A packing hall needs a six-axis robot arm, with its gripper, that takes eight full drink cans at a time from a full conveyor and sets them in trays beside cans that already stand there. People do this now and can't keep the pace over two shifts. The cans arrive touching, in two rows of four, and the group isn't always where it should be. The cell turns trays around the robot, so the arm must serve places all round its stand without unwinding between moves.

The arm will also be sold with other tools, so its foot and tool flange follow fixed patterns. A separate cabinet supplies and controls the drives. Compressed air at 6 bar and 24 V are at hand. Staff wipe the arm down daily, so no motor, belt or drive cable may lie open.

| Need | Target or limit |
|---|---|
| Yearly volume | 1,500 |
| Load at the tool flange, gripper included | 7 kg |
| Reach, shoulder axis to wrist centre | 908 mm |
| Cans | 66 mm across, 122 mm high, 54 mm rim, 370 g |
| Group out of place | up to 8 mm |
| Turn about the stand | at least ±210°, at 250°/s |
| Turn of the tool | at least 600°/s |
| Repeatability | 0.05 mm |
| Mass with gripper and fixing to the stand | 85 kg at most |
| Floor plan of the fixed base, without plugs | 340 × 300 mm at most |
| Drives | 200 V AC, 2,400 W in all |
| Surroundings | dry hall, 5 to 40 °C, IP40 |
| Arm's foot | four M8 on a 205 mm square |
| Stand | four M10 on 120 × 216 mm |
| Tool flange | ISO 9409-1-31.5-4-M5 |

The designer's answer:

**What the cans ask of the arm**

Eight cans weigh 8 × 0.37 = 3.0 kg. With a gripper of about 2.5 kg the flange carries 5.5 of its 7 kg. The worst case for shoulder and elbow is the arm stretched out level with 7 kg, centred 100 mm beyond the flange. For the wrist it is the gripper held level, because the cans hang far below the flange.

**Design decisions**

1. **Two nearly equal links.** The upper arm is 435 mm. The forearm is 470 mm, set 50 mm aside, so the reach is 435 + √(470² + 50²) = 908 mm. Links of 300 and 608 mm reach as far, but never bring the wrist nearer than 308 mm to the shoulder axis. These fold to about 190 mm.

2. **Strain wave reducers on all axes.** One arc minute of play at the shoulder is 908 × 0.00029 = 0.26 mm at the wrist, five times the allowed error. That rules out ordinary planetary gears. The reducers bring their own crossed roller bearings and seals.

3. **Drives on the far side, cables on the near side.** A shoulder held on one side would put the waist's whole 433 N m on one crossed roller bearing when the arm is stretched. I use two cheeks. A steel disc ties the J2 reducer's output to one, and the other carries a hollow steel pivot in a 6820 ball bearing. The reducer's bearing and this one are about 160 mm apart, so this moment puts about 433 / 0.16 = 2.7 kN on each. The harness passes through the pivot. J3 and J5 also have the reducer on one side and a hollow pivot on the other, in 6812 and 6806 bearings. Each ball bearing has 0.5 mm of end play, as the reducer locates the link.

4. **Motors inside the links.** J2's motor lies in the upper arm's hub, straight on its reducer. J6's is in line too. A motor on the axis of J1 or J4 would block the cables, so these have hollow reducers and belts. J3 and J5 have side belts, which keep their motors out of the joints.

5. **Torque at each axis.** Link masses are estimates. "Rated" holds up to 3,000 rpm of the motor.

| Axis | Motor, ratio | Load | Rated / peak, N m |
|---|---|---|---|
| J1 | 750 W, 1.2 × 100 | no weight; about 14 kg m² stretched | 215 / 433 |
| J2 | 1,000 W, 80 | about 184 N m | 199 / 395 |
| J3 | 400 W, 1.25 × 80 | about 68 N m | 95 / 178 |
| J4 | 100 W, 1.67 × 50 | about 14 N m | 20 / 60 |
| J5 | 100 W, 80 | about 14 N m | 19 / 29 |
| J6 | 50 W, 50 | about 0.04 kg m² | 6.2 / 18.6 |

   - J2: 9.81 × (18.5 × 0.2 + 4 × 0.45 + 5.5 × 0.69 + 2 × 0.92 + 7 × 1.09) = 184 N m.
   - J3: 9.81 × (5.5 × 0.25 + 2 × 0.49 + 7 × 0.66) = 68 N m.
   - J5: 9.81 × (3.0 × 0.30 + 2.5 × 0.21) = 14 N m. J4 bears the same when the wrist is bent square.

6. **More than a full turn at the waist.** A fixed block against a fixed block stops short of 360°. Here the shoulder's block pushes a loose dog round a track until it meets a block on the base. That gives ±240°, with the stop at ±242°. The dog is a urethane cushion between two steel shoes.

7. **Iron below, aluminium above.** The base stands still, so its mass costs the drives nothing, and grey iron is stiffer than aluminium. The moving links are A356. The shoulder's floor carries the whole arm and is 17 mm thick at the J1 output. Twelve M6 screws at 8.1 kN on a 100 mm circle hold 12 × 8,100 × 0.05 × 0.15 = 729 N m by friction, against 433. Hardened washers spread each load over 61 mm², which is 133 MPa on the casting. Sand-cast A356 yields at no less than 165 MPa in temper T6, which the model doesn't name yet and the drawings must call for.

8. **A forearm in two pieces.** One long casting would hide the J4 output screws. A tube bolted to a fork lets a long key reach them and leaves the tube open while the harness is threaded.

9. **One flat foam face for eight cans.** Separate cups must seal inside each lid, where the tab is. A 12 mm sponge pad seals on the rims instead. Its cells are 30 mm across. A can 10 mm aside still encloses its cell, as 15 + 10 is less than the rim's inner 25.5 mm. Neighbouring cans only dent the pad. The rows have an ejector each. The controller lets the arm lift only when the vacuum switch reads enough in both rows, or a weak row could throw full cans.

10. **A plate between foot and stand.** The two patterns don't match, so a 35 mm plate of 6061 takes the M10 screws in counterbores and has M8 threads for the foot.

**The cables' way through six joints**

- The harness runs through J1, the near cheek, the J2 pivot, the near arm cover, the J3 pivot, J4 and the J5 pivot. Acetal sleeves line the hollow shafts, and a flared liner the J2 pivot.
- At J1, 240° over 317 mm of free length is about 760° a metre. At J4, 200° over 242 mm is about 830. The screened pairs among the loose wires bear 1,100.
- Air hoses bear less twist, so they cross J1 and J4 as spirals.
- The harness parts at plugs under the near arm cover, so either half can be changed alone.
- The gripper's own hose and two cables run outside in clips, dressed by the cell's builder.

**How the pieces are made**

- **Links:** sand cast round cores, then milled. They are closed hollow shapes, and 1,500 a year is too few for pressure dies. The two fits of J2, J3 and J5 are finished in line in each link. 
- **Covers:** injection moulded in PC-ABS, 3 mm thick, with draft and screw wells, on die-cut sponge gaskets.
- **Pivots and output disc:** turned from C45.
- **Pulleys, adapters and the gripper's disc, block, post and riser:** 6061, turned or milled. The tool flange is turned from stainless steel.
- **Motor plates:** laser-cut steel. Their slots let the motors slide to tension the belts.
- **Bought:** motors with brakes and absolute encoders, reducers, belts, bearings, sockets, ejectors, valve and vacuum switch.

**Order of assembly**

1. Press the locating pins into their bare pieces on the bench, so that no press force passes a bearing.
2. Bolt down the base. Fit the J1 reducer, motor and belt, then the stop dog and shoulder.
3. Draw the lower cable set up through J1.
4. Lower the upper arm between the cheeks. Push in the J2 motor and reducer as one cartridge, fit the output disc, and screw the pivot down last, where its bearing has centred it.
5. Fit the elbow with J3 and J4, then the tube, the upper cable set and the fork.
6. Fit the wrist, J5, J6 and the tool flange.
7. Fit the battery board, plug the setting holes and J2's grease holes, then fit the covers and gripper.

For service, the belts lie under covers or, at J4, behind a plugged port. Grease points of J1 to J5 are reached with only covers or plugs off. The foam pad is a wearing part.

The 6 mm setting holes and J2's 10 mm grease holes lead into the joint gaps. Left open they would pass the 1 mm wire that IP4X bars, so push-in plugs close the first and M12 screw plugs the second. All come out for service. The setting hole in the upper arm's hub lies behind the cheek, so it is blind instead, 4 mm deep in a 7 mm wall.

**Verdict on each target**

| Target | Verdict |
|---|---|
| 1,500 a year | processes suit it; not costed |
| Pace over two shifts | not shown; the buyer must name the cans a minute, then cycle time and reducer life can be worked out |
| 7 kg | static load not shown: J2 is at 92% of rated on estimated link masses, which must be worked out from the model; fast moves to be tested |
| 908 mm | met |
| Cans, 8 mm out of place | pick-up met by geometry, 10 mm; set-down missed by up to 8 mm; grip in fast moves to be tested |
| ±210° at 250°/s | bare arm ±240°; missed with the gripper, whose outer lines have slack for the packing moves only; 288°/s by gearing, to be tested under load |
| Tool 600°/s | 720°/s by gearing; to be tested under load |
| 0.05 mm | to be tested |
| 85 kg | 77 kg by estimate, too close to call met; the first arm must be weighed |
| 340 × 300 mm | met, 302 × 262 mm |
| 200 V, 2,400 W | met, 750 + 1,000 + 400 + 100 + 100 + 50 = 2,400 W |
| No open motor, belt or drive cable | met, all lie inside castings and covers |
| IP40 | to be tested; 6 mm plugs fill the 6 mm setting holes and M12 plugs the M12 threads of J2's grease holes, which leaves no way for a 1 mm wire there |
| 5 to 40 °C | open at the ball bearings of J2, J3 and J5, whose press can be gone at 28, 30 and 34 °C, see below; the rest to be tested |
| Foot, stand, flange | met: four M8 on a 205 mm square, four M10 on 120 × 216 mm, four M5 on a 31.5 mm circle |

**What I accept, and watch**

- The harness flexes on about 17 mm at J2, and the J4 air spiral on about 16 mm, where 20 is usual. Both need a life test before release, and a wider loop if they fail it.
- The J2 bearing's 0.06 mm press is gone after 0.06 / (125 × 0.00001) = 48 K of warming, at about 68 °C. With bore and ring at the loose ends of their tolerances only 0.028 − 0.018 = 0.01 mm is pressed, which is gone after 8 K, at 28 °C. The same sum gives (0.021 − 0.013) / (78 × 0.00001) = 10 K at J3 and (0.017 − 0.011) / (42 × 0.00001) = 14 K at J5, so 30 and 34 °C. Retaining compound must then hold the rings alone. Its grip at running heat has to be worked out before release, or the bores made tighter.
- At 288°/s the J1 reducer runs at 4,800 rpm, its limit in grease.
- The upper arm casting feeds with little margin, so the first ones are X-rayed.
- Diamond pins can come out 0.008 mm loose in their holes, so they go in with retaining compound.
- A missing can opens its port and weakens its whole row. A group with a gap therefore waits for staff.
- The pad doesn't centre the cans. A group picked up 8 mm aside is set down 8 mm aside, so the trays need that room. The brief doesn't promise it beside standing cans.
- The outer lines have slack for the packing moves, not for the full ranges. Places all round the stand, which the brief asks for, need another feed.

**To do next**

The model that follows has neither the new feed nor the camera. All three points hold up its release.

1. Find in fast moves how much vacuum is enough for the arm to lift.
2. Feed the gripper from the forearm's own socket and air unions. Work out the lines' way past J5 and J6, and test whether the thin hoses supply both ejectors.
3. Put a camera over the conveyor, so that the pad comes down centred on each group. Work out its place, its light and its link to the controller, and test its error. The buyer must say how much room the trays leave beside standing cans.

design.py (build123d, millimetres) builds the pieces and their assembly, and ends with product, the parts list, where each made piece names the folder of its shop programs. Its other words: bodies: what moves as one, the first standing still; joins: how the copies of a body hold; joints: a tree, each at 0 in the pose drawn; stops: copies that meet at the end of a range; couples: gears, screws, belts and cables; followers: pushed along until they touch; cables: drawn only; order: each copy with the way it comes from, and how far; show: about six seconds of the product at work; stands: false if it is held, hung or bolted down; mounted: what a wall, door or bench holds; pushed: stays until it is moved on; yearly: how many are made in a year; spec: the ratings, loads, sizes and flows of such a product; drives: what moves each axis; tools: tool points with their payload; harnesses: wires and cables with their ends, holds and runs, cut to length. Part 1 of 5:

FILE: design.py
"""Six-axis packing robot, 7 kg at 908 mm, on its mounting plate, with a vacuum gripper for eight cans.

Each link has its own frame: X along the link, Y forward, Z along the pitch axes.
The near side (+Z) carries the cables, the far side the reducers and belts.
"""
import math
from bisect import bisect
from collections import defaultdict, namedtuple
from contextlib import contextmanager
from functools import cache
from itertools import accumulate

from build123d import *


def tan(angle):
    return math.tan(math.radians(angle))


def polar(r, angle, about=(0, 0)):
    return about[0] + r * math.cos(math.radians(angle)), about[1] + r * math.sin(math.radians(angle))


def ring(d, count, first=0, about=(0, 0)):
    return [polar(d / 2, first + 360 * k / count, about) for k in range(count)]


def grid(xs, ys):
    return [(x, y) for x in xs for y in ys]


def oblong(x0, x1, y0, y1, r):
    """The corner circles of a rounded rectangle."""
    return [(x0 + r, y0 + r, r), (x1 - r, y0 + r, r), (x1 - r, y1 - r, r), (x0 + r, y1 - r, r)]


def flipped(points):
    """Points of the near side, as the far side sees them."""
    return [(x, -y) for x, y in points]


# ---------------------------------------------------------------- axes
SHOULDER_HEIGHT, ARM_LENGTH, ELBOW_OFFSET, FOREARM_LENGTH, WRIST_LENGTH = 400, 435, 50, 470, 85
POSE = {"J1": -20, "J2": 44, "J3": 73, "J4": 0, "J5": 63, "J6": -20}
RANGE = {"J1": (-240, 240), "J2": (-110, 130), "J3": (-10, 162), "J4": (-200, 200), "J5": (-120, 120), "J6": (-360, 360)}

# ---------------------------------------------------------------- general sizes
DRAFT = 1.5
STOCK = 3  # on the machined faces of castings
PRINT = 18  # length of core prints
COVER_WALL, GASKET, LEAD_IN = 3, 1, 0.5
SLIP, WIDE_SLIP, SLIDE = 0.04, 0.1, 0.02  # off a pilot's diameter, off one over 100, and off a bearing's journal or the tool flange's h8 rim
FLOAT = 0.5  # end play of a support bearing; the reducer opposite locates the link
PITCH = {3: 0.5, 4: 0.7, 5: 0.8, 6: 1, 8: 1.25, 10: 1, 12: 1, 25: 1.5}  # from M10, the fine threads of unions, sockets and plugs
CLEAR = {3: 3.4, 4: 4.5, 5: 5.5, 6: 6.6, 8: 9, 10: 11}
HEAD = {3: (5.5, 2.5), 4: (7, 3), 5: (8.5, 4), 6: (10, 5), 8: (13, 6)}  # ISO 4762: head, key
WASHER = {4: (4.3, 9, 0.8), 5: (5.3, 10, 1), 6: (6.4, 12, 1.6), 8: (8.4, 16, 1.6)}  # ISO 7089
SMALL_WASHER, OUTPUT_WASHER = (4.3, 8, 0.5), (6.4, 11, 1.6)  # ISO 7092; hardened, where the output screws of J5, and of J1 and J3, bear on a casting
PIN_SHANK, SMALL_PIN_SHANK, PIN_LAND = 6, 4, 1  # a diamond pin's pressed length, that of J5's, and the width of their lands
PIN_ROOM = 0.5  # between a link's pin and the floor of its hole in a reducer's output

# The six sides of a link; a side's own Z points out of it.
NEAR, FAR = Plane.XY, Plane((0, 0, 0), (1, 0, 0), (0, 0, -1))
TIP, ROOT = Plane.YZ, Plane((0, 0, 0), (0, 1, 0), (-1, 0, 0))
FRONT, REAR = Plane((0, 0, 0), (1, 0, 0), (0, 1, 0)), Plane((0, 0, 0), (1, 0, 0), (0, -1, 0))

# ---------------------------------------------------------------- servo motors
# Own frame: the flange face at z = 0, the shaft toward +Z, sockets or leads toward +X.
# They are the short built-in types that a robot maker has wound for its arms, good for 6000 rpm.
# Power and encoder have a latched plug each; a motor that no hand reaches has flying leads, and a tapped shaft end for its wave generator.
Motor = namedtuple("Motor", "watts frame length flange pilot circle m shaft reach socket plug end_tap grams")
MOTOR_1000 = Motor(1000, 80, 122, 8, 70, 90, 6, 19, 35, 84, None, 6, 3900)
MOTOR_750 = Motor(750, 80, 110, 8, 70, 90, 6, 19, 40, 72, "Mini-Fit 2x4", None, 3400)
MOTOR_400 = Motor(400, 60, 105, 7, 50, 70, 5, 14, 30, 72, "Micro-Fit 2x4", None, 1700)
MOTOR_100 = Motor(100, 40, 80, 5, 30, 46, 4, 8, 20, 54, "Micro-Fit 2x4", None, 650)
MOTOR_50 = Motor(50, 40, 70, 5, 30, 46, 4, 8, 15, 46, None, 3, 500)
MOTOR_PILOT, SHAFT_FLAT, BRAKE_TAP, ENCODER_PLUG = 2.5, 0.5, 6, "CLIK-Mate 6"
RATED_RPM, OVERLOAD = 3000, 3  # the torques hold up to this speed, and fall off above it
GEAR_EFFICIENCY, BELT_EFFICIENCY = 0.78, 0.96
SOCKETS = {"Mini-Fit 2x4": (9.5, 18.7, 10.3), "Micro-Fit 2x4": (6.5, 13.6, 7.6), ENCODER_PLUG: (4.5, 11.6, 6.1)}  # deep, wide, high
KEYS = {14: (5, 2), 19: (6, 2.5)}  # DIN 6885: width, height over the shaft

# ---------------------------------------------------------------- strain wave reducers
# Own frame: the output face at z = 0, the input toward -Z. Each step is (diameter, depth of its end).
# They are a robot maker's versions of the catalogue sizes: flanges and bolt patterns are made to order.
# In grease their inputs may turn at 4800 rpm (size 32), 5600 (25), 6500 (20), 7300 (17) and 8500 (14).
Bolts = namedtuple("Bolts", "m at")
Reducer = namedtuple("Reducer", "name ratio output nose flange back shaft bore case_bolts output_bolts dowel grams")
GEAR_1 = Reducer("size 32, hollow", 100, (115, 10), None, (147, 30), (115, 48), (45, 78), 36,
                 Bolts(5, ring(132, 12, 15)), Bolts(6, ring(100, 12, 15)), (6, (50, 0)), (1270, 1870, 1360))
GEAR_2 = Reducer("size 32", 80, (80, 4), (113, 40), (138, 52), (90, 56), None, MOTOR_1000.shaft,
                 Bolts(6, ring(125, 12, 15)), Bolts(8, ring(55, 8, 22.5)), (6, (13, 0)), (1750, 900, 550))
GEAR_3 = Reducer("size 25", 80, (60, 4), (86, 28), (107, 38), (67, 48), (14, 69), 0,
                 Bolts(5, ring(96, 10, 18)), Bolts(6, ring(46, 10, 18)), (6, (16, 0)), (1000, 530, 370))
GEAR_4 = Reducer("size 20, hollow", 50, (75, 8), None, (95, 22), (75, 38), (30, 54), 21,
                 Bolts(4, ring(86, 8, 22.5)), Bolts(4, ring(57, 8)), (4, polar(29, 22.5)), (400, 590, 390))
GEAR_5 = Reducer("size 17, flat", 80, (40, 3), (56, 14), (72, 20), (44, 21), (8, 35), 0,
                 Bolts(3, ring(64, 8)), Bolts(4, ring(22, 8, 22.5)), (4, (15.5, 0)), (235, 115, 65))  # its output screws, at 4.4 kN, hold 49 N m once settled
GEAR_6 = Reducer("size 14", 50, (36, 3), (46, 15), (64, 21), (38, 24), None, MOTOR_50.shaft,
                 Bolts(4, ring(57, 4)), Bolts(3, [polar(14.5, a + b) for a in (90, 180, 270) for b in (-16, 16)]), None, (175, 95, 50))
OIL_SEAL = (3, 4)  # width, depth
SPIGOT = {GEAR_3.name: (20, 6), GEAR_5.name: (14, 4)}  # diameter, height; it centres a link whose bore for it is made through the bearing seat opposite
CENTRE_PLUG = {GEAR_2.name: (12, 0), GEAR_6.name: (8, 3)}  # it shuts the way to the wave generator's screw: thread, depth of its top
PLUG_LENGTH, CARTRIDGE_SCREWS = 6, Bolts(3, ring(102, 2, 90))
# Grease inlet and drain: their places, the depth of their face, and the way that it looks. The smallest reducer is greased for life.
# J2's are reached through plugged holes in the output disc with the joint at zero; the others lie under covers.
# J1's are sunk in its flange's rim, in line with two plugged ports in the base's far wall: angles, depth, and each recess's diameter and depth.
RIM_PORTS, RIM_PORTS_AT, RIM_RECESS = (240, 300), 20, (10, 3.5)
GREASE = {GEAR_2.name: (ring(125, 2, 60), GEAR_2.nose[1], 1),
          GEAR_3.name: (ring(96, 2, 72), GEAR_3.flange[1], -1), GEAR_4.name: ([polar(30, 70), polar(30, -70)], GEAR_4.back[1], -1),
          GEAR_5.name: (ring(64, 2, 67.5), GEAR_5.flange[1], -1), GEAR_6.name: ([], 0, 1)}

# ---------------------------------------------------------------- HTD belts and pulleys
Pulley = namedtuple("Pulley", "pitch teeth bore hub hub_length flange width m")
Belt = namedtuple("Belt", "length width driver driven")
Tooth = namedtuple("Tooth", "line groove depth edge back")  # ISO 13050 type H: pitch line over the tips, the groove's width and depth, tip radius, belt's back
TOOTH, FLARE = {5: Tooth(0.57, 3.2, 2.15, 0.48, 1.7), 3: Tooth(0.38, 1.9, 1.25, 0.28, 1.2)}, 7
SMALL_PULLEY, J3_PULLEY = Pulley(3, 24, 8, 17, 5.5, 1, 7, 3), Pulley(5, 24, 14, 28, 8, 1.5, 11, 4)
BELT_1 = Belt(335, 15, Pulley(5, 30, 19, 34, 9.5, 1.5, 17, 4), Pulley(5, 36, 45, 58, 9.5, 1.5, 17, 4))
BELT_3 = Belt(470, 9, J3_PULLEY, J3_PULLEY._replace(teeth=30))
BELT_4 = Belt(231, 6, SMALL_PULLEY, Pulley(3, 40, 30, 40, 5.5, 1, 7, 3))
BELT_5 = Belt(291, 6, SMALL_PULLEY, SMALL_PULLEY)


def tip_radius(pulley):
    return round(pulley.pitch * pulley.teeth / math.tau - TOOTH[pulley.pitch].line, 2)


def groove_centres(pulley):
    tooth = TOOTH[pulley.pitch]
    return ring(2 * (tip_radius(pulley) - tooth.depth) + tooth.groove, pulley.teeth)


def groove_flank(pulley):
    """One side of the groove on +X: where the flank leaves the round bottom, where it ends, and the centre of the tip radius."""
    tooth, along, across = TOOTH[pulley.pitch], Vector(polar(1, FLARE)), Vector(polar(1, FLARE + 90))
    root = Vector(groove_centres(pulley)[0]) + across * (tooth.groove / 2)
    beside = root + across * tooth.edge
    rise = math.sqrt((tip_radius(pulley) - tooth.edge) ** 2 - beside.dot(across) ** 2) - beside.dot(along)
    return root, root + along * rise, beside + along * rise


def centres(belt):
    """The distance between a belt's shafts."""
    a, b = (p.pitch * p.teeth for p in (belt.driver, belt.driven))
    free = (belt.length - (a + b) / 2) / 2
    return round(free - ((b - a) / math.pi) ** 2 / (8 * free), 1)


# ---------------------------------------------------------------- hollow pivots and their bearings
# hub: the face of the link that holds the bearing; seat: the face that the flange lies on
# nip: the outer ring's press, P7 as light alloy asks; it lasts to 68 C, and the ring goes in with retaining compound
Pivot = namedtuple("Pivot", "bearing journal outside nip width bore pilot flange thick bolts hub seat grams")
PIVOT_2 = Pivot(6820, 100, 125, 0.06, 13, 91, 106, 128, 5, Bolts(4, ring(118, 6, 30)), 82, 97, 310)
PIVOT_3 = Pivot(6812, 60, 78, 0.04, 10, 53, 65, 86, 4, Bolts(4, ring(76, 6, 30)), 61, 76, 105)
PIVOT_5 = Pivot(6806, 30, 42, 0.02, 7, 25, 33, 48, 3, Bolts(3, ring(41, 4, 45)), 35, 44, 25)

# ---------------------------------------------------------------- base
PLATE, PLATE_SHIFT, PLATE_BOLTS = (278, 262, 35), -5, grid((-60, 60), (-108, 108))  # the stand's bolts
FOOT, FOOT_HEIGHT, FOOT_SEAT, FOOT_HOLES = 245, 20, 19, grid((-102.5, 102.5), (-102.5, 102.5))
FOOT_RELIEF = (150, 2.5)  # between the four corners: width, height
DRUM_R, DRUM_WALL, BASE_TOP = 110, 9, 217
BOX_FACE, BOX_HALF, BOX_WINDOW, BOX_COVER_AT, BOX_BLEND = 98, 85, 64, 113, (82.9, 124.9, 40)
# depth, half height, half width
BOX_COVER = [(0, 100, 81), (12, 99.6, 80.4), (24, 99.2, 79.4), (36, 98.8, 76.8), (46, 98.3, 71.5), (53, 97.5, 63.5), (58, 96, 53), (61, 93.5, 41)]
BOX_SCREWS = grid((-91, -5, 91), (-73, 73))
J1_OUTPUT, DECK = 226, (182, 196)
# The J1 stop: a block under the shoulder pushes a dog round the reducer up to a like block on the deck
# The dog is a urethane cushion between two steel shoes; it stops a full swing before it fills its track.
STOP_TRACK, TRACK_BORE, J1_OVERRUN = 82, 182.4, 2
Sector = namedtuple("Sector", "inner outer angle height")
STOP, SHOE, STOP_SCREWS = Sector(75, 90.4, 28, 11), Sector(73.8, 90.9, 8, 22.4), grid((0,), (-12.5, 12.5))
STOP_DOWEL = (8, 11, 7)  # diameter, length in the casting and in the block
DOG_ANGLE = 360 - STOP.angle - RANGE["J1"][1] - J1_OVERRUN
CUSHION, DOG_TRAVEL = Sector(77.3, 89.3, DOG_ANGLE - 2 * SHOE.angle, 20), 180 - (STOP.angle + DOG_ANGLE) / 2
LEDGE_TOP, LEDGE_END, LEDGE_SCREWS, CARRIER_SCREWS = 130, 130, grid((110, 122), (-52, 52)), grid((110,), (-52, 52))
BOTTOM_D, BOTTOM_AT, BOTTOM_SCREWS = 198, 6, ring(184, 6, 30)
PANEL_FACE, PANEL_AT, PANEL, PANEL_WINDOW = 122, 114, oblong(-75, 75, -42, 42, 4), oblong(-62, 62, -29, 29, 3)
PANEL_SCREWS, PANEL_AIR, PANEL_SEAL = grid((-69.5, 0, 69.5), (-36.5, 36.5)), grid((-47,), (-13, 13)), oblong(-66, 66, -33, 33, 7)
BASE_EARTHS, SHOULDER_EARTH = grid((48, 64), (69.5,)), (296, 42)
Socket = namedtuple("Socket", "at shell flange holes pins")  # MIL-DTL-5015 and 26482 box receptacles
POWER_SOCKET, SIGNAL_SOCKET = Socket(32, 44.5, 51, 39.7, 37), Socket(-15, 31.8, 37, 29.4, 41)  # shells 28 and 20
BOARD, BOARD_AT, BOARD_HOLES, BOARD_LIFT, BOARD_PLUG = (96, 68, 1.6), 74, grid((-43, 43), (-29, 29)), 6, -24
CELL_ROWS, CELL_PEGS = (24.4, 6.4, -11.6), [(-23.25, 6), (23.25, -6)]
SHEET, PANEL_SHEET, PLATE_1, PLATE_3, PLATE_4 = 1.9, 3.04, 6.35, 4.76, 4.76  # gauges

# ---------------------------------------------------------------- shoulder
SKIRT, SHOULDER_FLOOR, RIDGE, ROOF_SLOPE, ROOF = 219, 243, 290, 22, 7
FLOOR_HUB, FLOOR_RIM = 64, (96, 233)  # the floor carries the whole arm: it is 17 thick at the bolts, and tapers from this radius to this radius and height
CHEEK_IN, CHEEK_WEB, CHEEK_OUT = 85, 93, 122
CHEEK = [(SHOULDER_HEIGHT, 0, 100), (260, 64, 12), (289, 0, 68), (260, -64, 12)]
EGG, EGG_HEIGHT, EGG_BOSS, EGG_PLUG = [(0, 0, 98), (-111, 0, 66)], 31, (33, 26, 41), 12  # boss: root, top, height
EGG_SCREWS, BRACKET_HOLES = [(91, 0), (-141, 66), (-141, -66)], grid((295,), (-113, -95, 95, 113))
EGG_PAD = grid((-82,), (-20, 20))
PAD_HOLE, PAD_BOSS_WALL = 4, 2.4  # the holes for a user's clamp are blind: inside the cover a boss keeps this wall round and under each
EGG_EARS = [[(-141, 64.7 * way, 10), (-107, 62.7 * way, 12)] for way in (1, -1)]
LID, LID_SCREWS, BUFFER_AT = [(4, -78, 4), (52, -56, 26), (52, 56, 26), (4, 78, 4)], grid((62,), (-66, 66)), (96, 0)
DISC_D, DISC_PILOT, DISC_SEAT, DISC_TOP, DISC_BOLTS = 168, 142, 112, 132, Bolts(6, ring(155, 12, 15))
ADAPTER_2, ADAPTER_6 = 20, 10  # motor adapters' thickness

# ---------------------------------------------------------------- upper arm
HUB_R, HUB_HALF, ARM_WALL = 98, PIVOT_2.hub, 7
HUB_WEB = (36, CHEEK_OUT - GEAR_2.flange[1] - ADAPTER_2)
HUB_BOSS = HUB_HALF - PIVOT_2.width - 4  # the inner end of the boss round the J2 bearing
# along, back, front, crease, half width
TRUNK = [(0, -93, 92, -10, 77), (45, -96, 77, -12, 77), (95, -97, 58, -16, 77), (150, -99, 42, -20, 77), (205, -101, 31, -24, 77),
         (265, -102, 24, -28, 78), (325, -100, 20, -30, 84), (375, -95, 20, -30, 90), (428, -87, 20, -26, 94)]
FORK_IN, FORK_WEB, FORK_SEAT, FORK_OUT, FORK_FLOOR = 64, 72, PIVOT_3.seat, 102, 333
LAND = [(ARM_LENGTH, 0, 78), (243, -27, 40)]
ARM_COVER_HEIGHT, ARM_CROWN, ARM_PAD = 34, [(440, -8), (268, -29)], [(343, 28), (315, 19)]
ARM_SCREWS = [(502, -9), (503, 11), (406, 62), (296, 23), (217, -45), (363, -65), (431, -69)]
BELT_3_ANGLE, PLATE_3_SCREWS = 8, [(-42, 0), (42, 0)]
MOTOR_3_AT = polar(-centres(BELT_3), -BELT_3_ANGLE, (ARM_LENGTH, 0))  # seen from the far side
CLAMP_HOLE, ARM_EAR, EAR_TOP, EAR_HOLE = (72, -75), [(374, -88, 7), (429, -103, 6), (429, -70, 6), (374, -70, 7)], 74, (413, -97)
ARM_EARTHS = [(352, 26), (368, 32)]
J3_OUTPUT = FORK_SEAT - GEAR_3.nose[1]

# ---------------------------------------------------------------- elbow
# along, back, front, half width, fullness
ELBOW = [(-53, -94, 49, 57, 4), (-25, -103, 66, 58, 4), (0, -107, 72, 58, 4), (30, -108, 66, 58, 3.8), (55, -108, 47, 58, 3.2),
         (72, -108, 20, 58, 2.4), (91, -107, 7, 57, 2)]
ELBOW_BACK, ELBOW_NOSE, ELBOW_HALF, ELBOW_WALL, ELBOW_WEB, CAP_HEIGHT = 48, 86, PIVOT_3.hub, 6, 8, 40
CAP_SCREWS, CAP_SEAL = grid((-78, 34), (-40, 40)), oblong(-95, 52, -57.5, 57.5, 38)
J4_OUTPUT, MOTOR_4_FACE, PLATE_4_SCREWS = 100, 36, [(0, -26.5), (0, 26.5)]
J4_AT, MOTOR_4_AT = (-ELBOW_OFFSET, 0), (centres(BELT_4) - ELBOW_OFFSET, 0)
ELBOW_RIB, ELBOW_RIB_HALF = [(-40, -95, 6), (-12, -87, 20), (24, -97, 6), (-10, -66, 6)], 34  # along its back
ELBOW_LUG, ELBOW_EARTH = oblong(62, 84, -38, -11, 3), (-35, 46)
BELT_PORT_ANGLE, SERVICE_M = 32, 25  # the J4 belt is guided onto its pulley, seen and plucked through a plugged port
BELT_PORT = Plane((59, 39, 0), polar(1, BELT_PORT_ANGLE + 90), polar(1, BELT_PORT_ANGLE))

# ---------------------------------------------------------------- forearm and wrist
FOREARM = [(80, -55, 55, 55, 2), (130, -55, 55, 55, 2.1), (200, -53, 53, 57, 2.6), (282, -53, 53, 64, 3.8), (350, -53, 53, 70, 4.5),
           (410, -50, 50, 70, 4.5)]
TUBE_ROOT, TUBE_END, TIP_R, FOREARM_WALL, TUBE_FLANGE, FORK_FLANGE = 88, 282, 45, 5, 10, 8
TUBE_BOLTS, TUBE_DOWELS = Bolts(6, grid((-34, 34), (-22, 22))), [(0, -40), (0, 40)]
PORT_FACE, TOOL_SOCKET, TOOL_AIR = 56, (250, 0), grid((250,), (-20, 20))
TINE_IN, TINE_OUT, TINE_ROOT, FORK_ROOM = 37, 50, 398, 33
TINE_SCREWS, TINE_BOLTS = [*grid((293,), (-36, 36)), *grid((404,), (-38, 38)), (502, 0)], Bolts(5, grid((360,), (-38, 38)))
HATCH_FACE, HATCH, HATCH_WINDOW, HATCH_SCREWS = 59, oblong(284, 357, -27, 27, 3), oblong(297, 345, -18, 18, 7), grid((289, 352), (-22, 22))
USER_HOLES, FORK_EARTH = grid((394,), (-22, 22)), (396, 22)
TINE_SEAL = [(284, -44, 2), (350, -39, 10), (FOREARM_LENGTH, 0, 42.8), (350, 39, 10), (284, 44, 2)]
J5_OUTPUT, MOTOR_5_FACE, MOTOR_5_AT = 30, 41, FOREARM_LENGTH - centres(BELT_5)
WRIST = [(0, 0, 43), (40, -24, 10), (40, 36, 10)]
WRIST_HALF, WRIST_ROOM, WRIST_NOSE, WRIST_SEAT, NOSE_D, NOSE_END, NOSE_SCALLOP = PIVOT_5.hub, 24, 48, 46, 69, 75, 68
NOSE_SQUARE, NOSE_CORNERS, NOSE_BLEND = 70, 90, (56, 67)  # the cap's square root: across flats and corners, and where it blends into the round
WRIST_WEB = J5_OUTPUT - 5  # the face under the J5 output screws
J6_OUTPUT = WRIST_SEAT + ADAPTER_6 + GEAR_6.flange[1]
# ISO 9409-1-31.5-4-M5
FLANGE_D, FLANGE_RECESS, FLANGE_BOLTS, FLANGE_PIN = 40, 20, Bolts(5, ring(31.5, 4, 45)), (15.75, 0)
FLANGE_THICK, FLANGE_SINK = WRIST_LENGTH - J6_OUTPUT, 3.5

# ---------------------------------------------------------------- buffers
# They are met 1.5 to 4 degrees beyond both ends of J2, J3 and J5.
BUFFER, SMALL_BUFFER = (4, 6, 16, 5), (3, 4, 12, 4)  # thread, stud, diameter, height
FOLD_FACE, J5_BUFFERS = Plane((302, 27.95, 0), polar(1, -19.77), polar(1, 70.23)), grid((-40, 40), (-9,))
# At the stretched end of J3 a bolt on a spacer, which stands out through the elbow's cap, meets a buffer on the fork's floor.
J3_STOP, STRIKER_AT, STRIKER_SPACER = RANGE["J3"][0] - 2, (-77, 12), (8.4, 13, 25)
STRIKER_END, TUNNEL_FLARE = ELBOW_BACK + STRIKER_SPACER[2] + 8, 14
STRETCH_FACE = Plane(Pos(ARM_LENGTH, 0) * Rot(0, 0, J3_STOP) * Pos(-STRIKER_END - BUFFER[3], STRIKER_AT[0], -STRIKER_AT[1]) * TIP.location)

# ---------------------------------------------------------------- origins
# With J1, J2, J3 or J5 at zero, and a cover and the hole's plug off, a pin passes into reamed holes in both links; at J4 it lies in two notches.
# With J6 at 45 degrees a gauge of the same width lies in the nose cap's slot and the flange's notch.
ORIGIN_PIN, J6_ORIGIN = 6, 45
ORIGIN = {"J1": (0, -101), "J2": (0, -80), "J3": (20, -50), "J4": (0, -55), "J5": (0, -33), "J6": (-20.5, 0)}

# ---------------------------------------------------------------- where the harness is tied
TIE_MOUNT, TIE_BAR, TIE_FINGER = (18, 10, 6), 10, 7
BASE_TIE, FLOOR_TIE, CHEEK_TIE, ARM_TIE, POST_TIE = (0, -48, BOTTOM_AT), (0, 66, 247), (322, -42, CHEEK_WEB + 12), (358, -10, FORK_WEB), (308, 0, 3)
HUB_BAR, ELBOW_BAR, TUBE_BAR = (98, -12, 42), (-22, -59, 0), (214, -9, 0)
J2_LEAD_TIE, J6_LEAD_TIE = (336, -44, FORK_WEB), (335, -4, -45)
ARM_JOINT, FORK_JOINT = Pos(290, 0, 0), Pos(298, -22, 0) * Rot(0, 0, -22)  # where the cable sets part, under the near covers
CHEEK_TIE_TURN, MOTOR_TIE, COIL_TIE, TINE_TIE = -25, (33, 60), (-20, 40, BOTTOM_AT), (425, -17, TINE_OUT)  # the tie on the J2 motor's back: radius, angle
# The J6 motor's leads leave toward its tail under a low hood, which passes a slot in the wrist; a post takes them up through the J5 pivot.
LEAD_HOOD, LEAD_HOOD_AT, LEAD_SLOT = (7, 10), (22, 9), 11  # diameter, length; place on the motor; width
LEAD_POST, LEAD_POST_AT = (3, 5, 35), -8  # thread, stud, height

# ---------------------------------------------------------------- the outer lines: link, place (or that link's clip), heading, whether a tie sits there
DRESS = [("base", (-22, -62, 215), (1, 0.7, -0.8), False), ("base", (92, -5, 142), (1, 0.3, -0.3), True),
         ("shoulder", (222, 20, 152), (1, 0, 0.1), True), ("shoulder", (314, 7, 170), (1, -0.2, 0.15), True), ("shoulder", (385, -8, 175), (1, 0, 0), False),
         ("shoulder", None, None, False),
         ("upper arm", (123, -78, 112), (1, -0.1, -0.1), True), ("upper arm", (244, -86, 116), (1, 0, 0.03), True), ("upper arm", (300, -84, 118), (1, 0.15, 0.1), False),
         ("upper arm", (430, -46, 142), (1, 0.6, 0), False), ("upper arm", None, None, False), ("upper arm", (521, 51, 120), (0.75, 1, -0.55), True),
         ("forearm", (140, -38, 66), (1, -0.2, -0.2), True), ("forearm", (270, -40, 72), (1, 0.1, 0.15), False), ("forearm", None, None, False),
         ("forearm", (373, 7, 81), (0.65, 1, -0.1), True), ("forearm", (391, 51, 74), (0.1, 1, -0.25), False),
         ("forearm", (378, 105, 54), (-0.55, 1, -0.45), False)]

# ---------------------------------------------------------------- gripper: depths below the flange
TOOL_DISC, BLOCK, POST_D = (60, 7), (48, 48, 26), 20
POST_TOP = 10.2  # the post ends just short of the disc's pilot, so that its cross pin alone sets its height
CROSS_PIN, POST_PIN, POST_BOLT = (6, 40), 16, 25  # a fitted pin clocks and carries the post; a bolt draws it tight, and its washer shuts the pin in
LARGE_WASHER = (6.4, 18, 1.6)  # ISO 7093
RISER, POST_FOOT, POST_SCREWS = (56, 56, 38), (50, 5), ring(41, 4, 45)
RISER_BOLTS, RISER_DOWELS, POST_DOWELS, RISER_HOLLOW = Bolts(5, grid((-14, 14), (-8, 8))), grid((-23, 23), (0,)), ring(41, 2), (30, 22)
PAD_TOP, PAD, PAD_LID, PAD_THICK, FOAM = 132, oblong(-155, 155, -107, 107, 5), 3.04, 10, 12
CAN_D, CAN_HEIGHT, CAN_PITCH = 66, 122, 66.2
# The flat foam face seals on the rims, which sink into it; a can may stand 10 aside. Packed neighbours only dent it, and stay 8 under the plate
FOAM_CELL, RIM_SINK, CELL_PORT = 30, 4, 4
CHANNEL, CHANNEL_AT, CHANNEL_SEAL = (22, 3), grid((0,), (-31, 31)), 5  # one for each row of cans
EJECTOR_SEAL, SWITCH_SEAL, PORT_CORD, PORT_RECESS = 7, 4, 1.5, 1.2  # O-rings at the ports in the lid
CANS = grid([CAN_PITCH * (k - 1.5) for k in range(4)], (-CAN_PITCH / 2, CAN_PITCH / 2))
PAD_SCREWS = [*grid((-140, 70, 140), (-62, 62)), *grid((-140, 60, 140), (0,))]
EJECTOR, EJECTORS, EJECTOR_SCREWS, EJECTOR_PORTS = (86, 42, 32), [(-37, -52), (-37, 52)], [(-34, 0), (22, 0)], grid((0,), (14, -14))
SWITCH_BOX, SWITCH_BOX_AT, SWITCH_BOX_SCREWS, SWITCH_PORTS = (58, 56, 48), (-62, 0), [(-19, 0), (19, 0)], grid((0,), (-22.5, 22.5))
MANIFOLD, MANIFOLD_AT, MANIFOLD_SCREWS, UNIT_SEAT = (20, 30, 22), (140, -88), grid((0,), (-9, 9)), 18


# ================================================================ outlines and sculpted bodies
def tangents(circles):
    """For circles (x, y, r) listed anticlockwise: each circle, the next, the way their tangent faces and the arc before it."""
    circles = [(Vector(x, y), r) for x, y, r in circles]
    pairs = list(zip(circles, circles[1:] + circles[:1]))
    turns = [math.degrees(math.atan2((b - a).Y, (b - a).X) - math.acos((ra - rb) / (b - a).length)) for (a, ra), (b, rb) in pairs]
    return [(*this, *following, turns[k], (turns[k] - turns[k - 1]) % 360) for k, (this, following) in enumerate(pairs)]


def hull(circles, grow=0):
    """The face that a band round the circles encloses."""
    edges = []
    for a, ra, b, rb, turn, sweep in tangents(circles):
        edges.append(Edge.make_three_point_arc(*(a + polar(ra + grow, turn - sweep * f) for f in (1, 0.5, 0))))
        edges.append(Edge.make_line(a + polar(ra + grow, turn), b + polar(rb + grow, turn)))
    return Face(Wire(edges))


def stepped(circles, levels):
    """The solid through a hull's levels (z, grow): planes and cones."""
    faces = [Pos(0, 0, z) * hull(circles, grow) for z, grow in (levels[0], levels[-1])]
    for a, ra, b, rb, turn, sweep in tangents(circles):
        for band in zip(levels, levels[1:]):
            start, end, across = ([c + polar(r + grow, t) + Vector(0, 0, z) for z, grow in band] for c, r, t in ((a, ra, turn - sweep), (a, ra, turn), (b, rb, turn)))
            faces += [Face.revolve(Edge.make_line(*start), sweep, Axis(a, (0, 0, 1))), polygon(end + across[::-1])]
    return Solid(Shell(faces))


def prism(circles, z0, z1, side=NEAR, grow=0, taper=0, mode=Mode.ADD):
    """Extrudes a hull from z0 to z1 on a side."""
    add(side * stepped(circles, [(z0, grow), (z1, grow - abs(z1 - z0) * tan(taper))]), mode=mode)


def drafted(circles, half, mode=Mode.ADD):
    """Extrudes a hull to both sides of the parting with draft; the circles hold at the two faces."""
    add(stepped(circles, [(-half, 0), (0, half * tan(DRAFT)), (half, 0)]), mode=mode)


def polygon(points):
    return Face(Wire.make_polygon([Vector(*p) for p in points]))


def spun(profile):
    """The solid that a profile of (radius, z) sweeps about Z."""
    return Solid.revolve(polygon([(r, 0, z) for r, z in profile]), 360, Axis.Z)


def turned(profile, side=NEAR, at=((0, 0),), mode=Mode.ADD):
    """Revolves a profile of (radius, z) at each point of a side."""
    solid = spun(profile)
    add([side * Pos(*p) * solid for p in at], mode=mode)


def rod(d, z0, z1, side=NEAR, at=((0, 0),), taper=0, mode=Mode.ADD):
    turned([(0, z0), (d / 2, z0), (d / 2 - abs(z1 - z0) * tan(taper), z1), (0, z1)], side, at, mode)


def bored(d, z0, z1, side=NEAR, at=((0, 0),)):
    rod(d, z0, z1, side, at, mode=Mode.SUBTRACT)


def section(x, y0, y1, half, n):
    """A limb's outline across X. n: 2 an ellipse, 6 nearly square. Both halves lean in from the parting."""
    y, wide, lean, edges = (y0 + y1) / 2, (y1 - y0) / 2, half * tan(DRAFT), []
    turns = [k * math.pi / 400 for k in range(401)]
    rise = [math.sin(t) ** (2 / n) if 0 < k < 400 else 0 for k, t in enumerate(turns)]
    for high in (half, -half):
        fine = [Vector(x, y + (wide - lean * r) * math.copysign(abs(math.cos(t)) ** (2 / n), math.cos(t)), high * r) for t, r in zip(turns, rise)]
        run = [0, *accumulate((b - a).length for a, b in zip(fine, fine[1:]))]
        spots = [(bisect(run, s := run[-1] * k / 12) - 1, s) for k in range(1, 12)]
        points = [fine[0], *(fine[i] + (fine[i + 1] - fine[i]) * ((s - run[i]) / (run[i + 1] - run[i])) for i, s in spots), fine[-1]]
        ways = [Vector(0, -lean, way * high).normalized() * (run[-1] / 12) for way in (1, -1)]
        edges.append(Edge.make_spline(points, ways, parameters=list(range(13)), scale=False))
    return Wire(edges)


def even(rows, count):
    """Rows at even steps, on curves that pass through the given ones without overshooting."""
    steps = [math.hypot(b[0] - a[0], max(abs(v - u) for u, v in zip(a[1:4], b[1:4]))) for a, b in zip(rows, rows[1:])]
    rates = [[(v - u) / h for u, v in zip(a, b)] for a, b, h in zip(rows, rows[1:], steps)]
    slopes = [rates[0], *([2 * p * q / (p + q) if p * q > 0 else 0 for p, q in zip(a, b)] for a, b in zip(rates, rates[1:])), rates[-1]]
    out = []
    for i in range(count):
        s, k = i * sum(steps) / (count - 1), 0
        while k < len(steps) - 1 and s > steps[k]:
            s, k = s - steps[k], k + 1
        t, h = s / steps[k], steps[k]
        out.append([(1 + 2 * t) * (1 - t) ** 2 * a + t * (1 - t) ** 2 * h * p + t * t * (3 - 2 * t) * b + t * t * (t - 1) * h * q
                    for a, b, p, q in zip(rows[k], rows[k + 1], slopes[k], slopes[k + 1])])
    return out


def limb(rows, wall=0, count=14):
    """A smooth solid along X through rows; with a wall, the room inside it."""
    return Solid.make_loft([section(x, y0 + wall, y1 - wall, half - wall, n) for x, y0, y1, half, n in even(rows, count)])


def crowned(face, spine, height, n=2.4, width=0.2):
    """A dome on a face. Its small flat crown runs along the spine."""
    rim, (a, b) = [face.outer_wire().position_at(k / 32) for k in range(32)], (Vector(*p) for p in spine)
    along = (b - a).normalized()
    across, reach = Vector(-along.Y, along.X), [p.dot(along) for p in rim]
    crown = [a + (b - a) * ((s - min(reach)) / (max(reach) - min(reach))) + across * ((p - a).dot(across) * width) for p, s in zip(rim, reach)]
    curve = [Vector(*(v ** (2 / n) for v in polar(1, k / 5))) for k in range(411)]
    run, wires = [0, *accumulate((q - p).length for p, q in zip(curve, curve[1:]))], []
    for k in range(8):
        spot = curve[bisect(run, run[-1] * k / 7 + 1e-9) - 1]
        rise = spot.Y / curve[-1].Y
        keep = (spot.X - curve[-1].X) / (1 - curve[-1].X) * (1 - 0.05 * rise)
        points = [c + (p - c) * keep + Vector(0, 0, height * rise) for p, c in zip(rim, crown)]
        wires.append(Wire([Edge.make_spline(points, periodic=True, parameters=list(range(len(rim) + 1)))]))
    return Solid.make_loft(wires)


def trunk(wall=0, rows=TRUNK):
    """The upper arm's curved trunk: a crowned back, a flat belly and a crease along each side."""
    wires = []
    for x, back, front, crease, half in rows:
        back, front, half = back + wall, front - wall, half - wall
        corners = [(front, 0), (front - 3, half - 9), (crease, half), (back + 5, half - 4), (back, 0)]
        outline = polygon([(x, y, z) for y, z in corners] + [(x, y, -z) for y, z in corners[-2:0:-1]])
        for y, r in ((front - 3, 12 - wall), (crease, 30), (back + 5, 22 - wall)):
            outline = outline.fillet_2d(r, [v for v in outline.vertices() if abs(v.Y - y) < 1e-6])
        wires.append(outline.outer_wire())
    return Solid.make_loft(wires)


@cache
def forearm(wall=0):
    """The forearm's skin, from which tube, fork and covers are cut; its tip is round about J5."""
    half, n, r = FOREARM[-1][3] - wall, FOREARM[-1][4], TIP_R - wall
    rows = [(x, y0 + wall, y1 - wall, h - wall, m) for x, y0, y1, h, m in FOREARM]
    for angle in (5, 20, 35, 50, 62, 72, 82):
        x, y = polar(r, 90 - angle)
        rows.append((FOREARM_LENGTH + x, -y, y, half * (1 - (x / r) ** n) ** (1 / n), n - 1.5 * (x / r) ** 2))
    return limb(rows, count=44)


# ================================================================ the links' outer bodies, as cast
@cache
def base_body():
    half = FOOT / 2
    with BuildPart() as body:
        prism(oblong(-half - 4, half + 4, -half, half, 24), -10, 30, TIP)
        drafted(oblong(-1.8, FOOT_HEIGHT, -half, half, 2), half + 1, Mode.INTERSECT)
        drafted([(3, -66, 2), (22, -45, 6), (22, 45, 6), (3, 66, 2)], half + 1.5)  # locating pads
        turned([(0, -2), (119, -2), (119, 29), (113, 32), (DRUM_R, 38), (DRUM_R, BASE_TOP - 3), (DRUM_R - 6, BASE_TOP + 4.5), (0, BASE_TOP + 10)], TIP)
        drafted(oblong(8, BASE_TOP + 1.6, 20, BOX_FACE + STOCK, 5), BOX_HALF)
        with BuildSketch(TIP.offset(39)):  # blends from the box into the drum
            add(polygon([(55, 80), (BOX_BLEND[0], 80), BOX_BLEND[:2], (55, 94)]))
            with Locations(BOX_BLEND[:2]):
                Circle(BOX_BLEND[2], mode=Mode.SUBTRACT)
            mirror(about=Plane.XZ)
        extrude(amount=BASE_TOP - 43)
        drafted(oblong(PANEL_AT - 75, PANEL_AT + 75, -PANEL_FACE - 2, -60, 2), 43)  # connector pad
    return body.part


@cache
def shoulder_body():
    with BuildPart() as body:
        drafted(CHEEK, CHEEK_OUT + STOCK)
        turned([(0, SKIRT - 8), (DRUM_R - 8, SKIRT - 8), (DRUM_R, SKIRT + 2), (DRUM_R, RIDGE - 5), (0, RIDGE + 5)], TIP)
        drafted(oblong(SKIRT - 1.5, 600, -150, 150, 5), 130, Mode.INTERSECT)
    return body.part


@cache
def arm_body():
    with BuildPart() as body:
        rod(2 * HUB_R, 0, HUB_HALF, taper=DRAFT)
        fillet(body.edges().sort_by(Axis.Z)[-1], 4)
        mirror(about=Plane.XY)
        add(trunk())
        drafted(LAND, FORK_OUT + STOCK)
        drafted(ARM_EAR, EAR_TOP)
    return body.part


@cache
def elbow_body():
    with BuildPart() as body:
        add(limb(ELBOW))
        drafted(oblong(-ELBOW_BACK - 1.8, ELBOW_NOSE + 1.8, -150, 150, 5), 70, Mode.INTERSECT)
        for side, d, stock in ((NEAR, 93, 0), (FAR, 102, 2)):
            rod(d, 25, ELBOW_HALF + stock, side, taper=DRAFT)
        drafted(ELBOW_RIB, ELBOW_RIB_HALF)
        prism(ELBOW_LUG, 25, ELBOW_HALF - 1, taper=DRAFT)
    return body.part


@cache
def wrist_body():
    with BuildPart() as body:
        drafted(WRIST, WRIST_HALF + 1.5)
        fillet([e for e in body.edges() if abs(e.center().Z) > WRIST_HALF], 7)
        turned([(0, 20), (NOSE_D / 2, 20), (NOSE_D / 2, WRIST_NOSE + STOCK + 0.5), (0, WRIST_NOSE + STOCK + 4)], TIP)
    return body.part


def box_cover_body(wall=0):
    depth = BOX_COVER[-1][0]
    sizes = [(z * (1 - wall / depth), x - wall, y - wall * (1 - (z / depth) ** 2)) for z, x, y in BOX_COVER]
    return Solid.make_loft([Pos(0, 0, z) * hull(oblong(-x, x, -y, y, 6 - wall)).outer_wire() for z, x, y in sizes])


def fork_cover_body(wall=0):
    start = Pos(TUBE_END + 0.6 + wall, 0, TINE_OUT + GASKET)
    return Pos(0, 0, -TINE_OUT - GASKET) * (forearm(wall) & start * stepped(oblong(0, 300, -90, 90, 5), [(0, 0), (30, -1.5)]))


def pad_holes(top, floor, at, inside):
    """Cuts the holes of a clamp's pad from a cover's outside, or their bosses from the room under it."""
    if inside:
        rod(PAD_HOLE + 2 * PAD_BOSS_WALL, top, floor - PAD_BOSS_WALL, at=at, taper=2, mode=Mode.SUBTRACT)
    else:
        rod(PAD_HOLE, top, floor, at=at, taper=2, mode=Mode.SUBTRACT)


def egg_body(wall=0):
    root, top, high = EGG_BOSS
    with BuildPart() as body:
        add(crowned(hull(EGG, -wall), [(12, 0), (-60, 0)], EGG_HEIGHT - wall))
        turned([(0, 20), (root + 2 - wall, 20), (top + 2 - wall, high - 2 - wall), (top - wall, high - wall), (0, high - wall)])
        for ear in EGG_EARS:
            prism(ear, 0, 9 - wall, grow=-wall, taper=3)
        if not wall:
            prism(slot(*EGG_PAD, 12), 20, EGG_HEIGHT - 0.5, taper=3)  # pad for a user's clamp
            rod(EGG_PLUG + 0.1, high + 1, high - COVER_WALL - 1, taper=1, mode=Mode.SUBTRACT)
        pad_holes(EGG_HEIGHT, EGG_HEIGHT - 4, EGG_PAD, inside=wall > 0)
    return body.part


def arm_cover_body(wall=0):
    with BuildPart() as body:
        add(crowned(hull(LAND, -wall - 0.5), ARM_CROWN, ARM_COVER_HEIGHT - wall, 2.1))
        if not wall:
            prism([(x, y, 6) for x, y in ARM_PAD], 12, 28, taper=3)  # pad for a user's clamp
        pad_holes(29, 23, ARM_PAD, inside=wall > 0)
    return body.part


def cap_body(wall=0):
    _, y0, y1, half, n = ELBOW[0]
    outline = Face(ROOT.to_local_coords(section(0, y0 - 0.5 + wall, y1 + 2.5 - wall, half - wall, n)))
    return crowned(outline, [(-42, 0), (0, 0)], CAP_HEIGHT - wall, 2.6, 0.3)


# ================================================================ machined features
# Each is given in the coordinates of the side that it is cut from; top and floor are heights on that side.
CENTRE = ((0, 0),)
Flat = namedtuple("Flat", "what floor x0 x1 y0 y1")
Seat = namedtuple("Seat", "what d top floor cored at", defaults=(0, CENTRE))
Fit = namedtuple("Fit", "what d top floor cored at", defaults=(0, CENTRE))  # H7, with a lead-in
Pocket = namedtuple("Pocket", "what top floor circles")
Outline = namedtuple("Outline", "what top floor circles")  # all outside it is cut away
Backface = namedtuple("Backface", "what d top bore")  # the hidden face round a bore
Holes = namedtuple("Holes", "what d top floor at")
Reamed = namedtuple("Reamed", "what d top floor at")
Taps = namedtuple("Taps", "what m top floor at through", defaults=(False,))


def tap_drill(taps):
    """The core drill, and where its full diameter ends."""
    return round(taps.m - PITCH[taps.m] + 0.01, 1), taps.floor - 2.5 * PITCH[taps.m]


def moved(points, by):
    return [(x + by[0], y + by[1], *rest) for x, y, *rest in points]


def grown(circles, by):
    return [(x, y, r + by) for x, y, r in circles]


def slot(a, b, width):
    return [(*a, width / 2), (*b, width / 2)]


def removed(cut):
    """The solids that a feature takes away."""
    if isinstance(cut, Flat):
        return [Solid.make_box(cut.x1 - cut.x0, cut.y1 - cut.y0, 12, Plane((cut.x0, cut.y0, cut.floor)))]
    if isinstance(cut, Pocket):
        return [stepped(cut.circles, [(cut.floor, 0), (cut.top + 1, 0)])]
    if isinstance(cut, Outline):
        return [stepped(cut.circles, [(cut.floor, 20), (cut.top + 1, 20)]) - stepped(cut.circles, [(cut.floor, 0), (cut.top + 1, 0)])]
    if isinstance(cut, Backface):
        return [Solid.make_cylinder(cut.d / 2, 5, Plane((0, 0, cut.top - 5)))]
    r = (cut.m if isinstance(cut, Taps) else cut.d) / 2
    wall = [(0, cut.floor), (r, cut.floor), (r, cut.top + 1)]
    if isinstance(cut, Fit):
        wall[2:] = [(r, cut.top - LEAD_IN), (r + LEAD_IN + 0.2, cut.top + 0.2)]
    if isinstance(cut, Taps) and not cut.through:
        core, end = tap_drill(cut)
        wall[:1] = [(0, end - core / 2 * tan(20)), (core / 2, end), (core / 2, cut.floor)]
    tool = spun([*wall, (0, wall[-1][1])])
    return [Pos(*p) * tool for p in cut.at]

def machine(sides):
    """Cuts the features of each side from the part being built."""
    for side, cuts in sides:
        for holes in (False, True):
            if tools := [side * s for c in cuts if isinstance(c, (Holes, Reamed, Taps)) == holes for s in removed(c)]:
                add(tools, mode=Mode.SUBTRACT)


def casting(body, core, cuts):
    with BuildPart() as piece:
        add(body)
        add(core, mode=Mode.SUBTRACT)
        machine(cuts)
    return piece.part


def pin_hole(gear, face, back, at):
    """What takes the pin of a reducer's output. Where the wall has room for the drill's point it is blind, so that the pin is shut in"""
    floor = face - gear.dowel[0] - PIN_ROOM - 0.3
    return Reamed("dowel", gear.dowel[0], face, floor if floor - back > 3 else back - 4, at)


def output_seat(gear, face, floor, back):
    """What takes a reducer's output: its recess, which centres it unless it has a spigot, bolt holes and dowel hole."""
    recess = Seat("output face", gear.output[0] + 1, face, floor) if gear.name in SPIGOT else Fit("output pilot", gear.output[0], face, floor)
    return [recess, Holes("output bolts", CLEAR[gear.output_bolts.m], floor, back - 4, gear.output_bolts.at),
            pin_hole(gear, floor, back, flipped([gear.dowel[1]]))]


def spigot_bore(gear, bolt_face, output):
    return Fit("spigot bore", SPIGOT[gear.name][0], -bolt_face, -output - 1)


def pivot_seat(pivot, inside, at):
    """What takes a hollow pivot in a cheek."""
    return [Seat("pivot flange seat", pivot.flange + 3, pivot.seat + 6, pivot.seat, pivot.pilot - 2 * STOCK, [at]),
            Fit("pivot bore", pivot.pilot, pivot.seat, inside - 1, pivot.pilot - 2 * STOCK, [at]),
            Taps("pivot screws", pivot.bolts.m, pivot.seat, inside - 0.5, moved(pivot.bolts.at, at), True)]


def origin_hole(top, floor, at):
    return Reamed("origin pin", ORIGIN_PIN, top, floor, at)


def origin_notch(top, floor, spot, about=(0, 0)):
    return Pocket("origin notch", top, floor, moved(slot(spot, [v * (1 + 10 / math.hypot(*spot)) for v in spot], ORIGIN_PIN), about))


def stop_seat(face):
    """What takes a block of the J1 stop. The dowel's holes are blind here and in the block, so that it is shut in."""
    spot = (STOP_TRACK, 0)
    return [Taps("stop block", 6, face, face - 13.5, moved(STOP_SCREWS, spot)), Reamed("stop dowel", STOP_DOWEL[0], face, face - STOP_DOWEL[1] - 0.3, [spot])]


def stop_pad(z0, z1):
    """Leaves metal in a core, round the blind holes of a stop's seat."""
    prism(slot(*moved(STOP_SCREWS, (STOP_TRACK, 0)), 18), z0, z1, TIP, mode=Mode.SUBTRACT)


def tie_bar(spot):
    """Leaves a bar across a core, with a finger that the harness is tied to."""
    x, y, z = spot
    bored(TIE_BAR, -HUB_HALF, HUB_HALF, at=[(x - 12, y - 2.5)])
    turned([(0, x - 12), (TIE_FINGER / 2, x - 12), (TIE_FINGER / 2, x + 4), (4.5, x + 6), (4.5, x + 9), (0, x + 10)], TIP, [(y, z)], Mode.SUBTRACT)


def cored_pocket(circles, floor, top, wall):
    """The core of an open pocket, with eased corners and its print."""
    up = math.copysign(1, top)
    levels = [(floor, -wall - 3), (floor + up, -wall - 1), (floor + 3 * up, -wall), (top + up * PRINT, -wall - 1.2)]
    return stepped(circles, levels)


def bearing_seat(pivot):
    return Fit("bearing seat", pivot.outside - pivot.nip, pivot.hub, pivot.hub - pivot.width, pivot.outside - 8)


# ================================================================ castings
RELIEFS = [spans[::turn] for spans in grid([(-FOOT_RELIEF[0] / 2, FOOT_RELIEF[0] / 2)], ((-140, -55), (55, 140))) for turn in (1, -1)]
BASE_CUTS = [
    (ROOT, [Flat("foot", 0, -130, 130, -130, 130), Seat("bottom plate recess", BOTTOM_D + 2, 0, -BOTTOM_AT, 164),
            *(Pocket("foot relief", 0, -FOOT_RELIEF[1], oblong(*x, *y, 10)) for x, y in RELIEFS),
            Holes("foot bolts", CLEAR[8], 0, -24, FOOT_HOLES), Taps("bottom plate", 4, -BOTTOM_AT, -16.5, BOTTOM_SCREWS, True)]),
    (REAR, [Flat("locating edge", PANEL_FACE, -4, 28, -124, 124), Flat("connector pad", PANEL_FACE, PANEL_AT - 78, PANEL_AT + 78, -48, 48),
            Pocket("gasket recess", PANEL_FACE, PANEL_FACE - GASKET, moved(PANEL_SEAL, (PANEL_AT, 0))),
            Taps("connector plate", 4, PANEL_FACE, PANEL_FACE - 8, moved(PANEL_SCREWS, (PANEL_AT, 0)))]),
    (FRONT, [Pocket("cover face", 127, BOX_FACE, slot((23, -76), (23, 76), 26)),
             *(Pocket("cover face", 111, BOX_FACE, c) for c in (slot((23, -76), (225, -76), 26), slot((23, 76), (225, 76), 26), oblong(175, 230, -80, 80, 10))),
             *(Pocket("ledge end", LEDGE_END + STOCK, LEDGE_END, slot((100, y), (135, y), 24)) for y in (-52, 52)),
             Taps("cover screws", 4, BOX_FACE, BOX_FACE - 8, moved(BOX_SCREWS, (BOX_COVER_AT, 0))), Taps("earth screws", 4, BOX_FACE, BOX_FACE - 8, BASE_EARTHS),
             Taps("board carrier", 4, LEDGE_END, LEDGE_END - 8, CARRIER_SCREWS)]),
    (TIP, [Flat("top", BASE_TOP, -115, 115, -115, 115), Seat("stop track", TRACK_BORE, BASE_TOP, DECK[1], 168),
           Seat("reducer seat", GEAR_1.flange[0] + 4, DECK[1] + STOCK, DECK[1], GEAR_1.back[0] - 2 * STOCK), *stop_seat(DECK[1]),
           origin_hole(BASE_TOP, BASE_TOP - 10, [ORIGIN["J1"]]),
           Fit("reducer pilot", GEAR_1.back[0], DECK[1], DECK[0] - 1, GEAR_1.back[0] - 2 * STOCK),
           *(Pocket("motor ledge", LEDGE_TOP + STOCK, LEDGE_TOP, oblong(99, 142, y - 22, y + 22, 10)) for y in (-52, 52)),
           Seat("foot bolt faces", 18, FOOT_HEIGHT + 1, FOOT_SEAT, 0, FOOT_HOLES), Taps("reducer", GEAR_1.case_bolts.m, DECK[1], DECK[0] - 0.5, GEAR_1.case_bolts.at, True)])]
GREASE_SIDES = [Plane(TIP.location * Pos(0, 0, J1_OUTPUT - RIM_PORTS_AT) * Rot(0, 0, angle) * TIP.location) for angle in RIM_PORTS]
BASE_JIG = [(TIP, [Taps("motor plate", 5, LEDGE_TOP, LEDGE_TOP - 11, LEDGE_SCREWS)]),
            *((side, [Taps("grease plug", 12, DRUM_R, DRUM_R - PLUG_LENGTH - 2, CENTRE), Holes("grease port", RIM_RECESS[0], DRUM_R - 9, TRACK_BORE / 2 - 1, CENTRE)]) for side in GREASE_SIDES)]


@cache
def base_core():
    """The base's hollow with its prints"""
    bore, inner = GEAR_1.back[0] / 2 - STOCK, DRUM_R - DRUM_WALL
    with BuildPart() as core:
        turned([(0, -PRINT - 8), (84, -PRINT), (84, 16), (inner - 4, 16), (inner, 20), (inner, DECK[0] - 5), (inner - 5, DECK[0]), (bore, DECK[0]),
                (bore, DECK[1] + STOCK), (85, DECK[1] + STOCK), (88, DECK[1] + 6), (88, BASE_TOP + PRINT), (0, BASE_TOP + PRINT + 8)], TIP)
        stop_pad(DECK[0] - 5, DECK[0] + 1)
        drafted(oblong(18.5, DECK[0] - 6, 40, LEDGE_END + PRINT, 3), BOX_WINDOW)
        drafted(oblong(PANEL_AT - 61, PANEL_AT + 61, -PANEL_FACE - PRINT, -80, 3), 28)
    return core.part


def base_ledges():
    """Two ledges that carry the J1 motor"""
    plan = [(76, 44), (LEDGE_END + STOCK, 44), (LEDGE_END + STOCK, 60), (BOX_FACE - 2, 60), (BOX_FACE - 2, 78), (62, 78)]
    with BuildPart() as ledges:
        extrude(TIP.offset(102) * polygon(plan), LEDGE_TOP + STOCK - 102, dir=TIP.z_dir)
        prism(oblong(40, BOX_FACE + 3, 0, 100, 2), LEDGE_TOP - 2, LEDGE_TOP + 5, TIP, mode=Mode.SUBTRACT)
        mirror(about=Plane.XY)
    return ledges.part


def make_base():
    with BuildPart() as piece:
        add(base_body())
        add(base_core(), mode=Mode.SUBTRACT)
        add(base_ledges())
        machine(BASE_CUTS + BASE_JIG)
    return piece.part


J2_AT = (SHOULDER_HEIGHT, 0)
SLOPES = [Plane((RIDGE, 0, 0), polar(1, way * (90 + ROOF_SLOPE)), polar(1, way * ROOF_SLOPE)) for way in (1, -1)]
CHEEK_FACE = [Flat("cover face", CHEEK_OUT, 215, 506, -106, 106), Taps("cover screws", 4, CHEEK_OUT, CHEEK_OUT - 10, moved(EGG_SCREWS, J2_AT))]
SHOULDER_CUTS = [
    (FAR, [*CHEEK_FACE, Seat("disc seat", DISC_D + 1, CHEEK_OUT, DISC_SEAT, DISC_PILOT - 2 * STOCK, [J2_AT]),
           Fit("disc pilot", DISC_PILOT, DISC_SEAT, CHEEK_IN - 1, DISC_PILOT - 2 * STOCK, [J2_AT]),
           Taps("disc bolts", DISC_BOLTS.m, DISC_SEAT, DISC_SEAT - 12, moved(DISC_BOLTS.at, J2_AT))]),
    (NEAR, [*CHEEK_FACE, *pivot_seat(PIVOT_2, CHEEK_IN, J2_AT), origin_hole(CHEEK_WEB, CHEEK_IN - 1, moved([ORIGIN["J2"]], J2_AT))]),
    (ROOT, [Flat("skirt", -SKIRT, -115, 115, -115, 115), Seat("relief", 150, -SKIRT, -SKIRT - 3.5, 100),
            *output_seat(GEAR_1, -SKIRT - 3.5, -J1_OUTPUT, -SHOULDER_FLOOR), Seat("cable bore", 76, -J1_OUTPUT, -SHOULDER_FLOOR - 4, 70),
            Backface("bolt face", 112, -SHOULDER_FLOOR, 76), *stop_seat(-SKIRT), origin_hole(-SKIRT, -SKIRT - 11, flipped([ORIGIN["J1"]]))])]
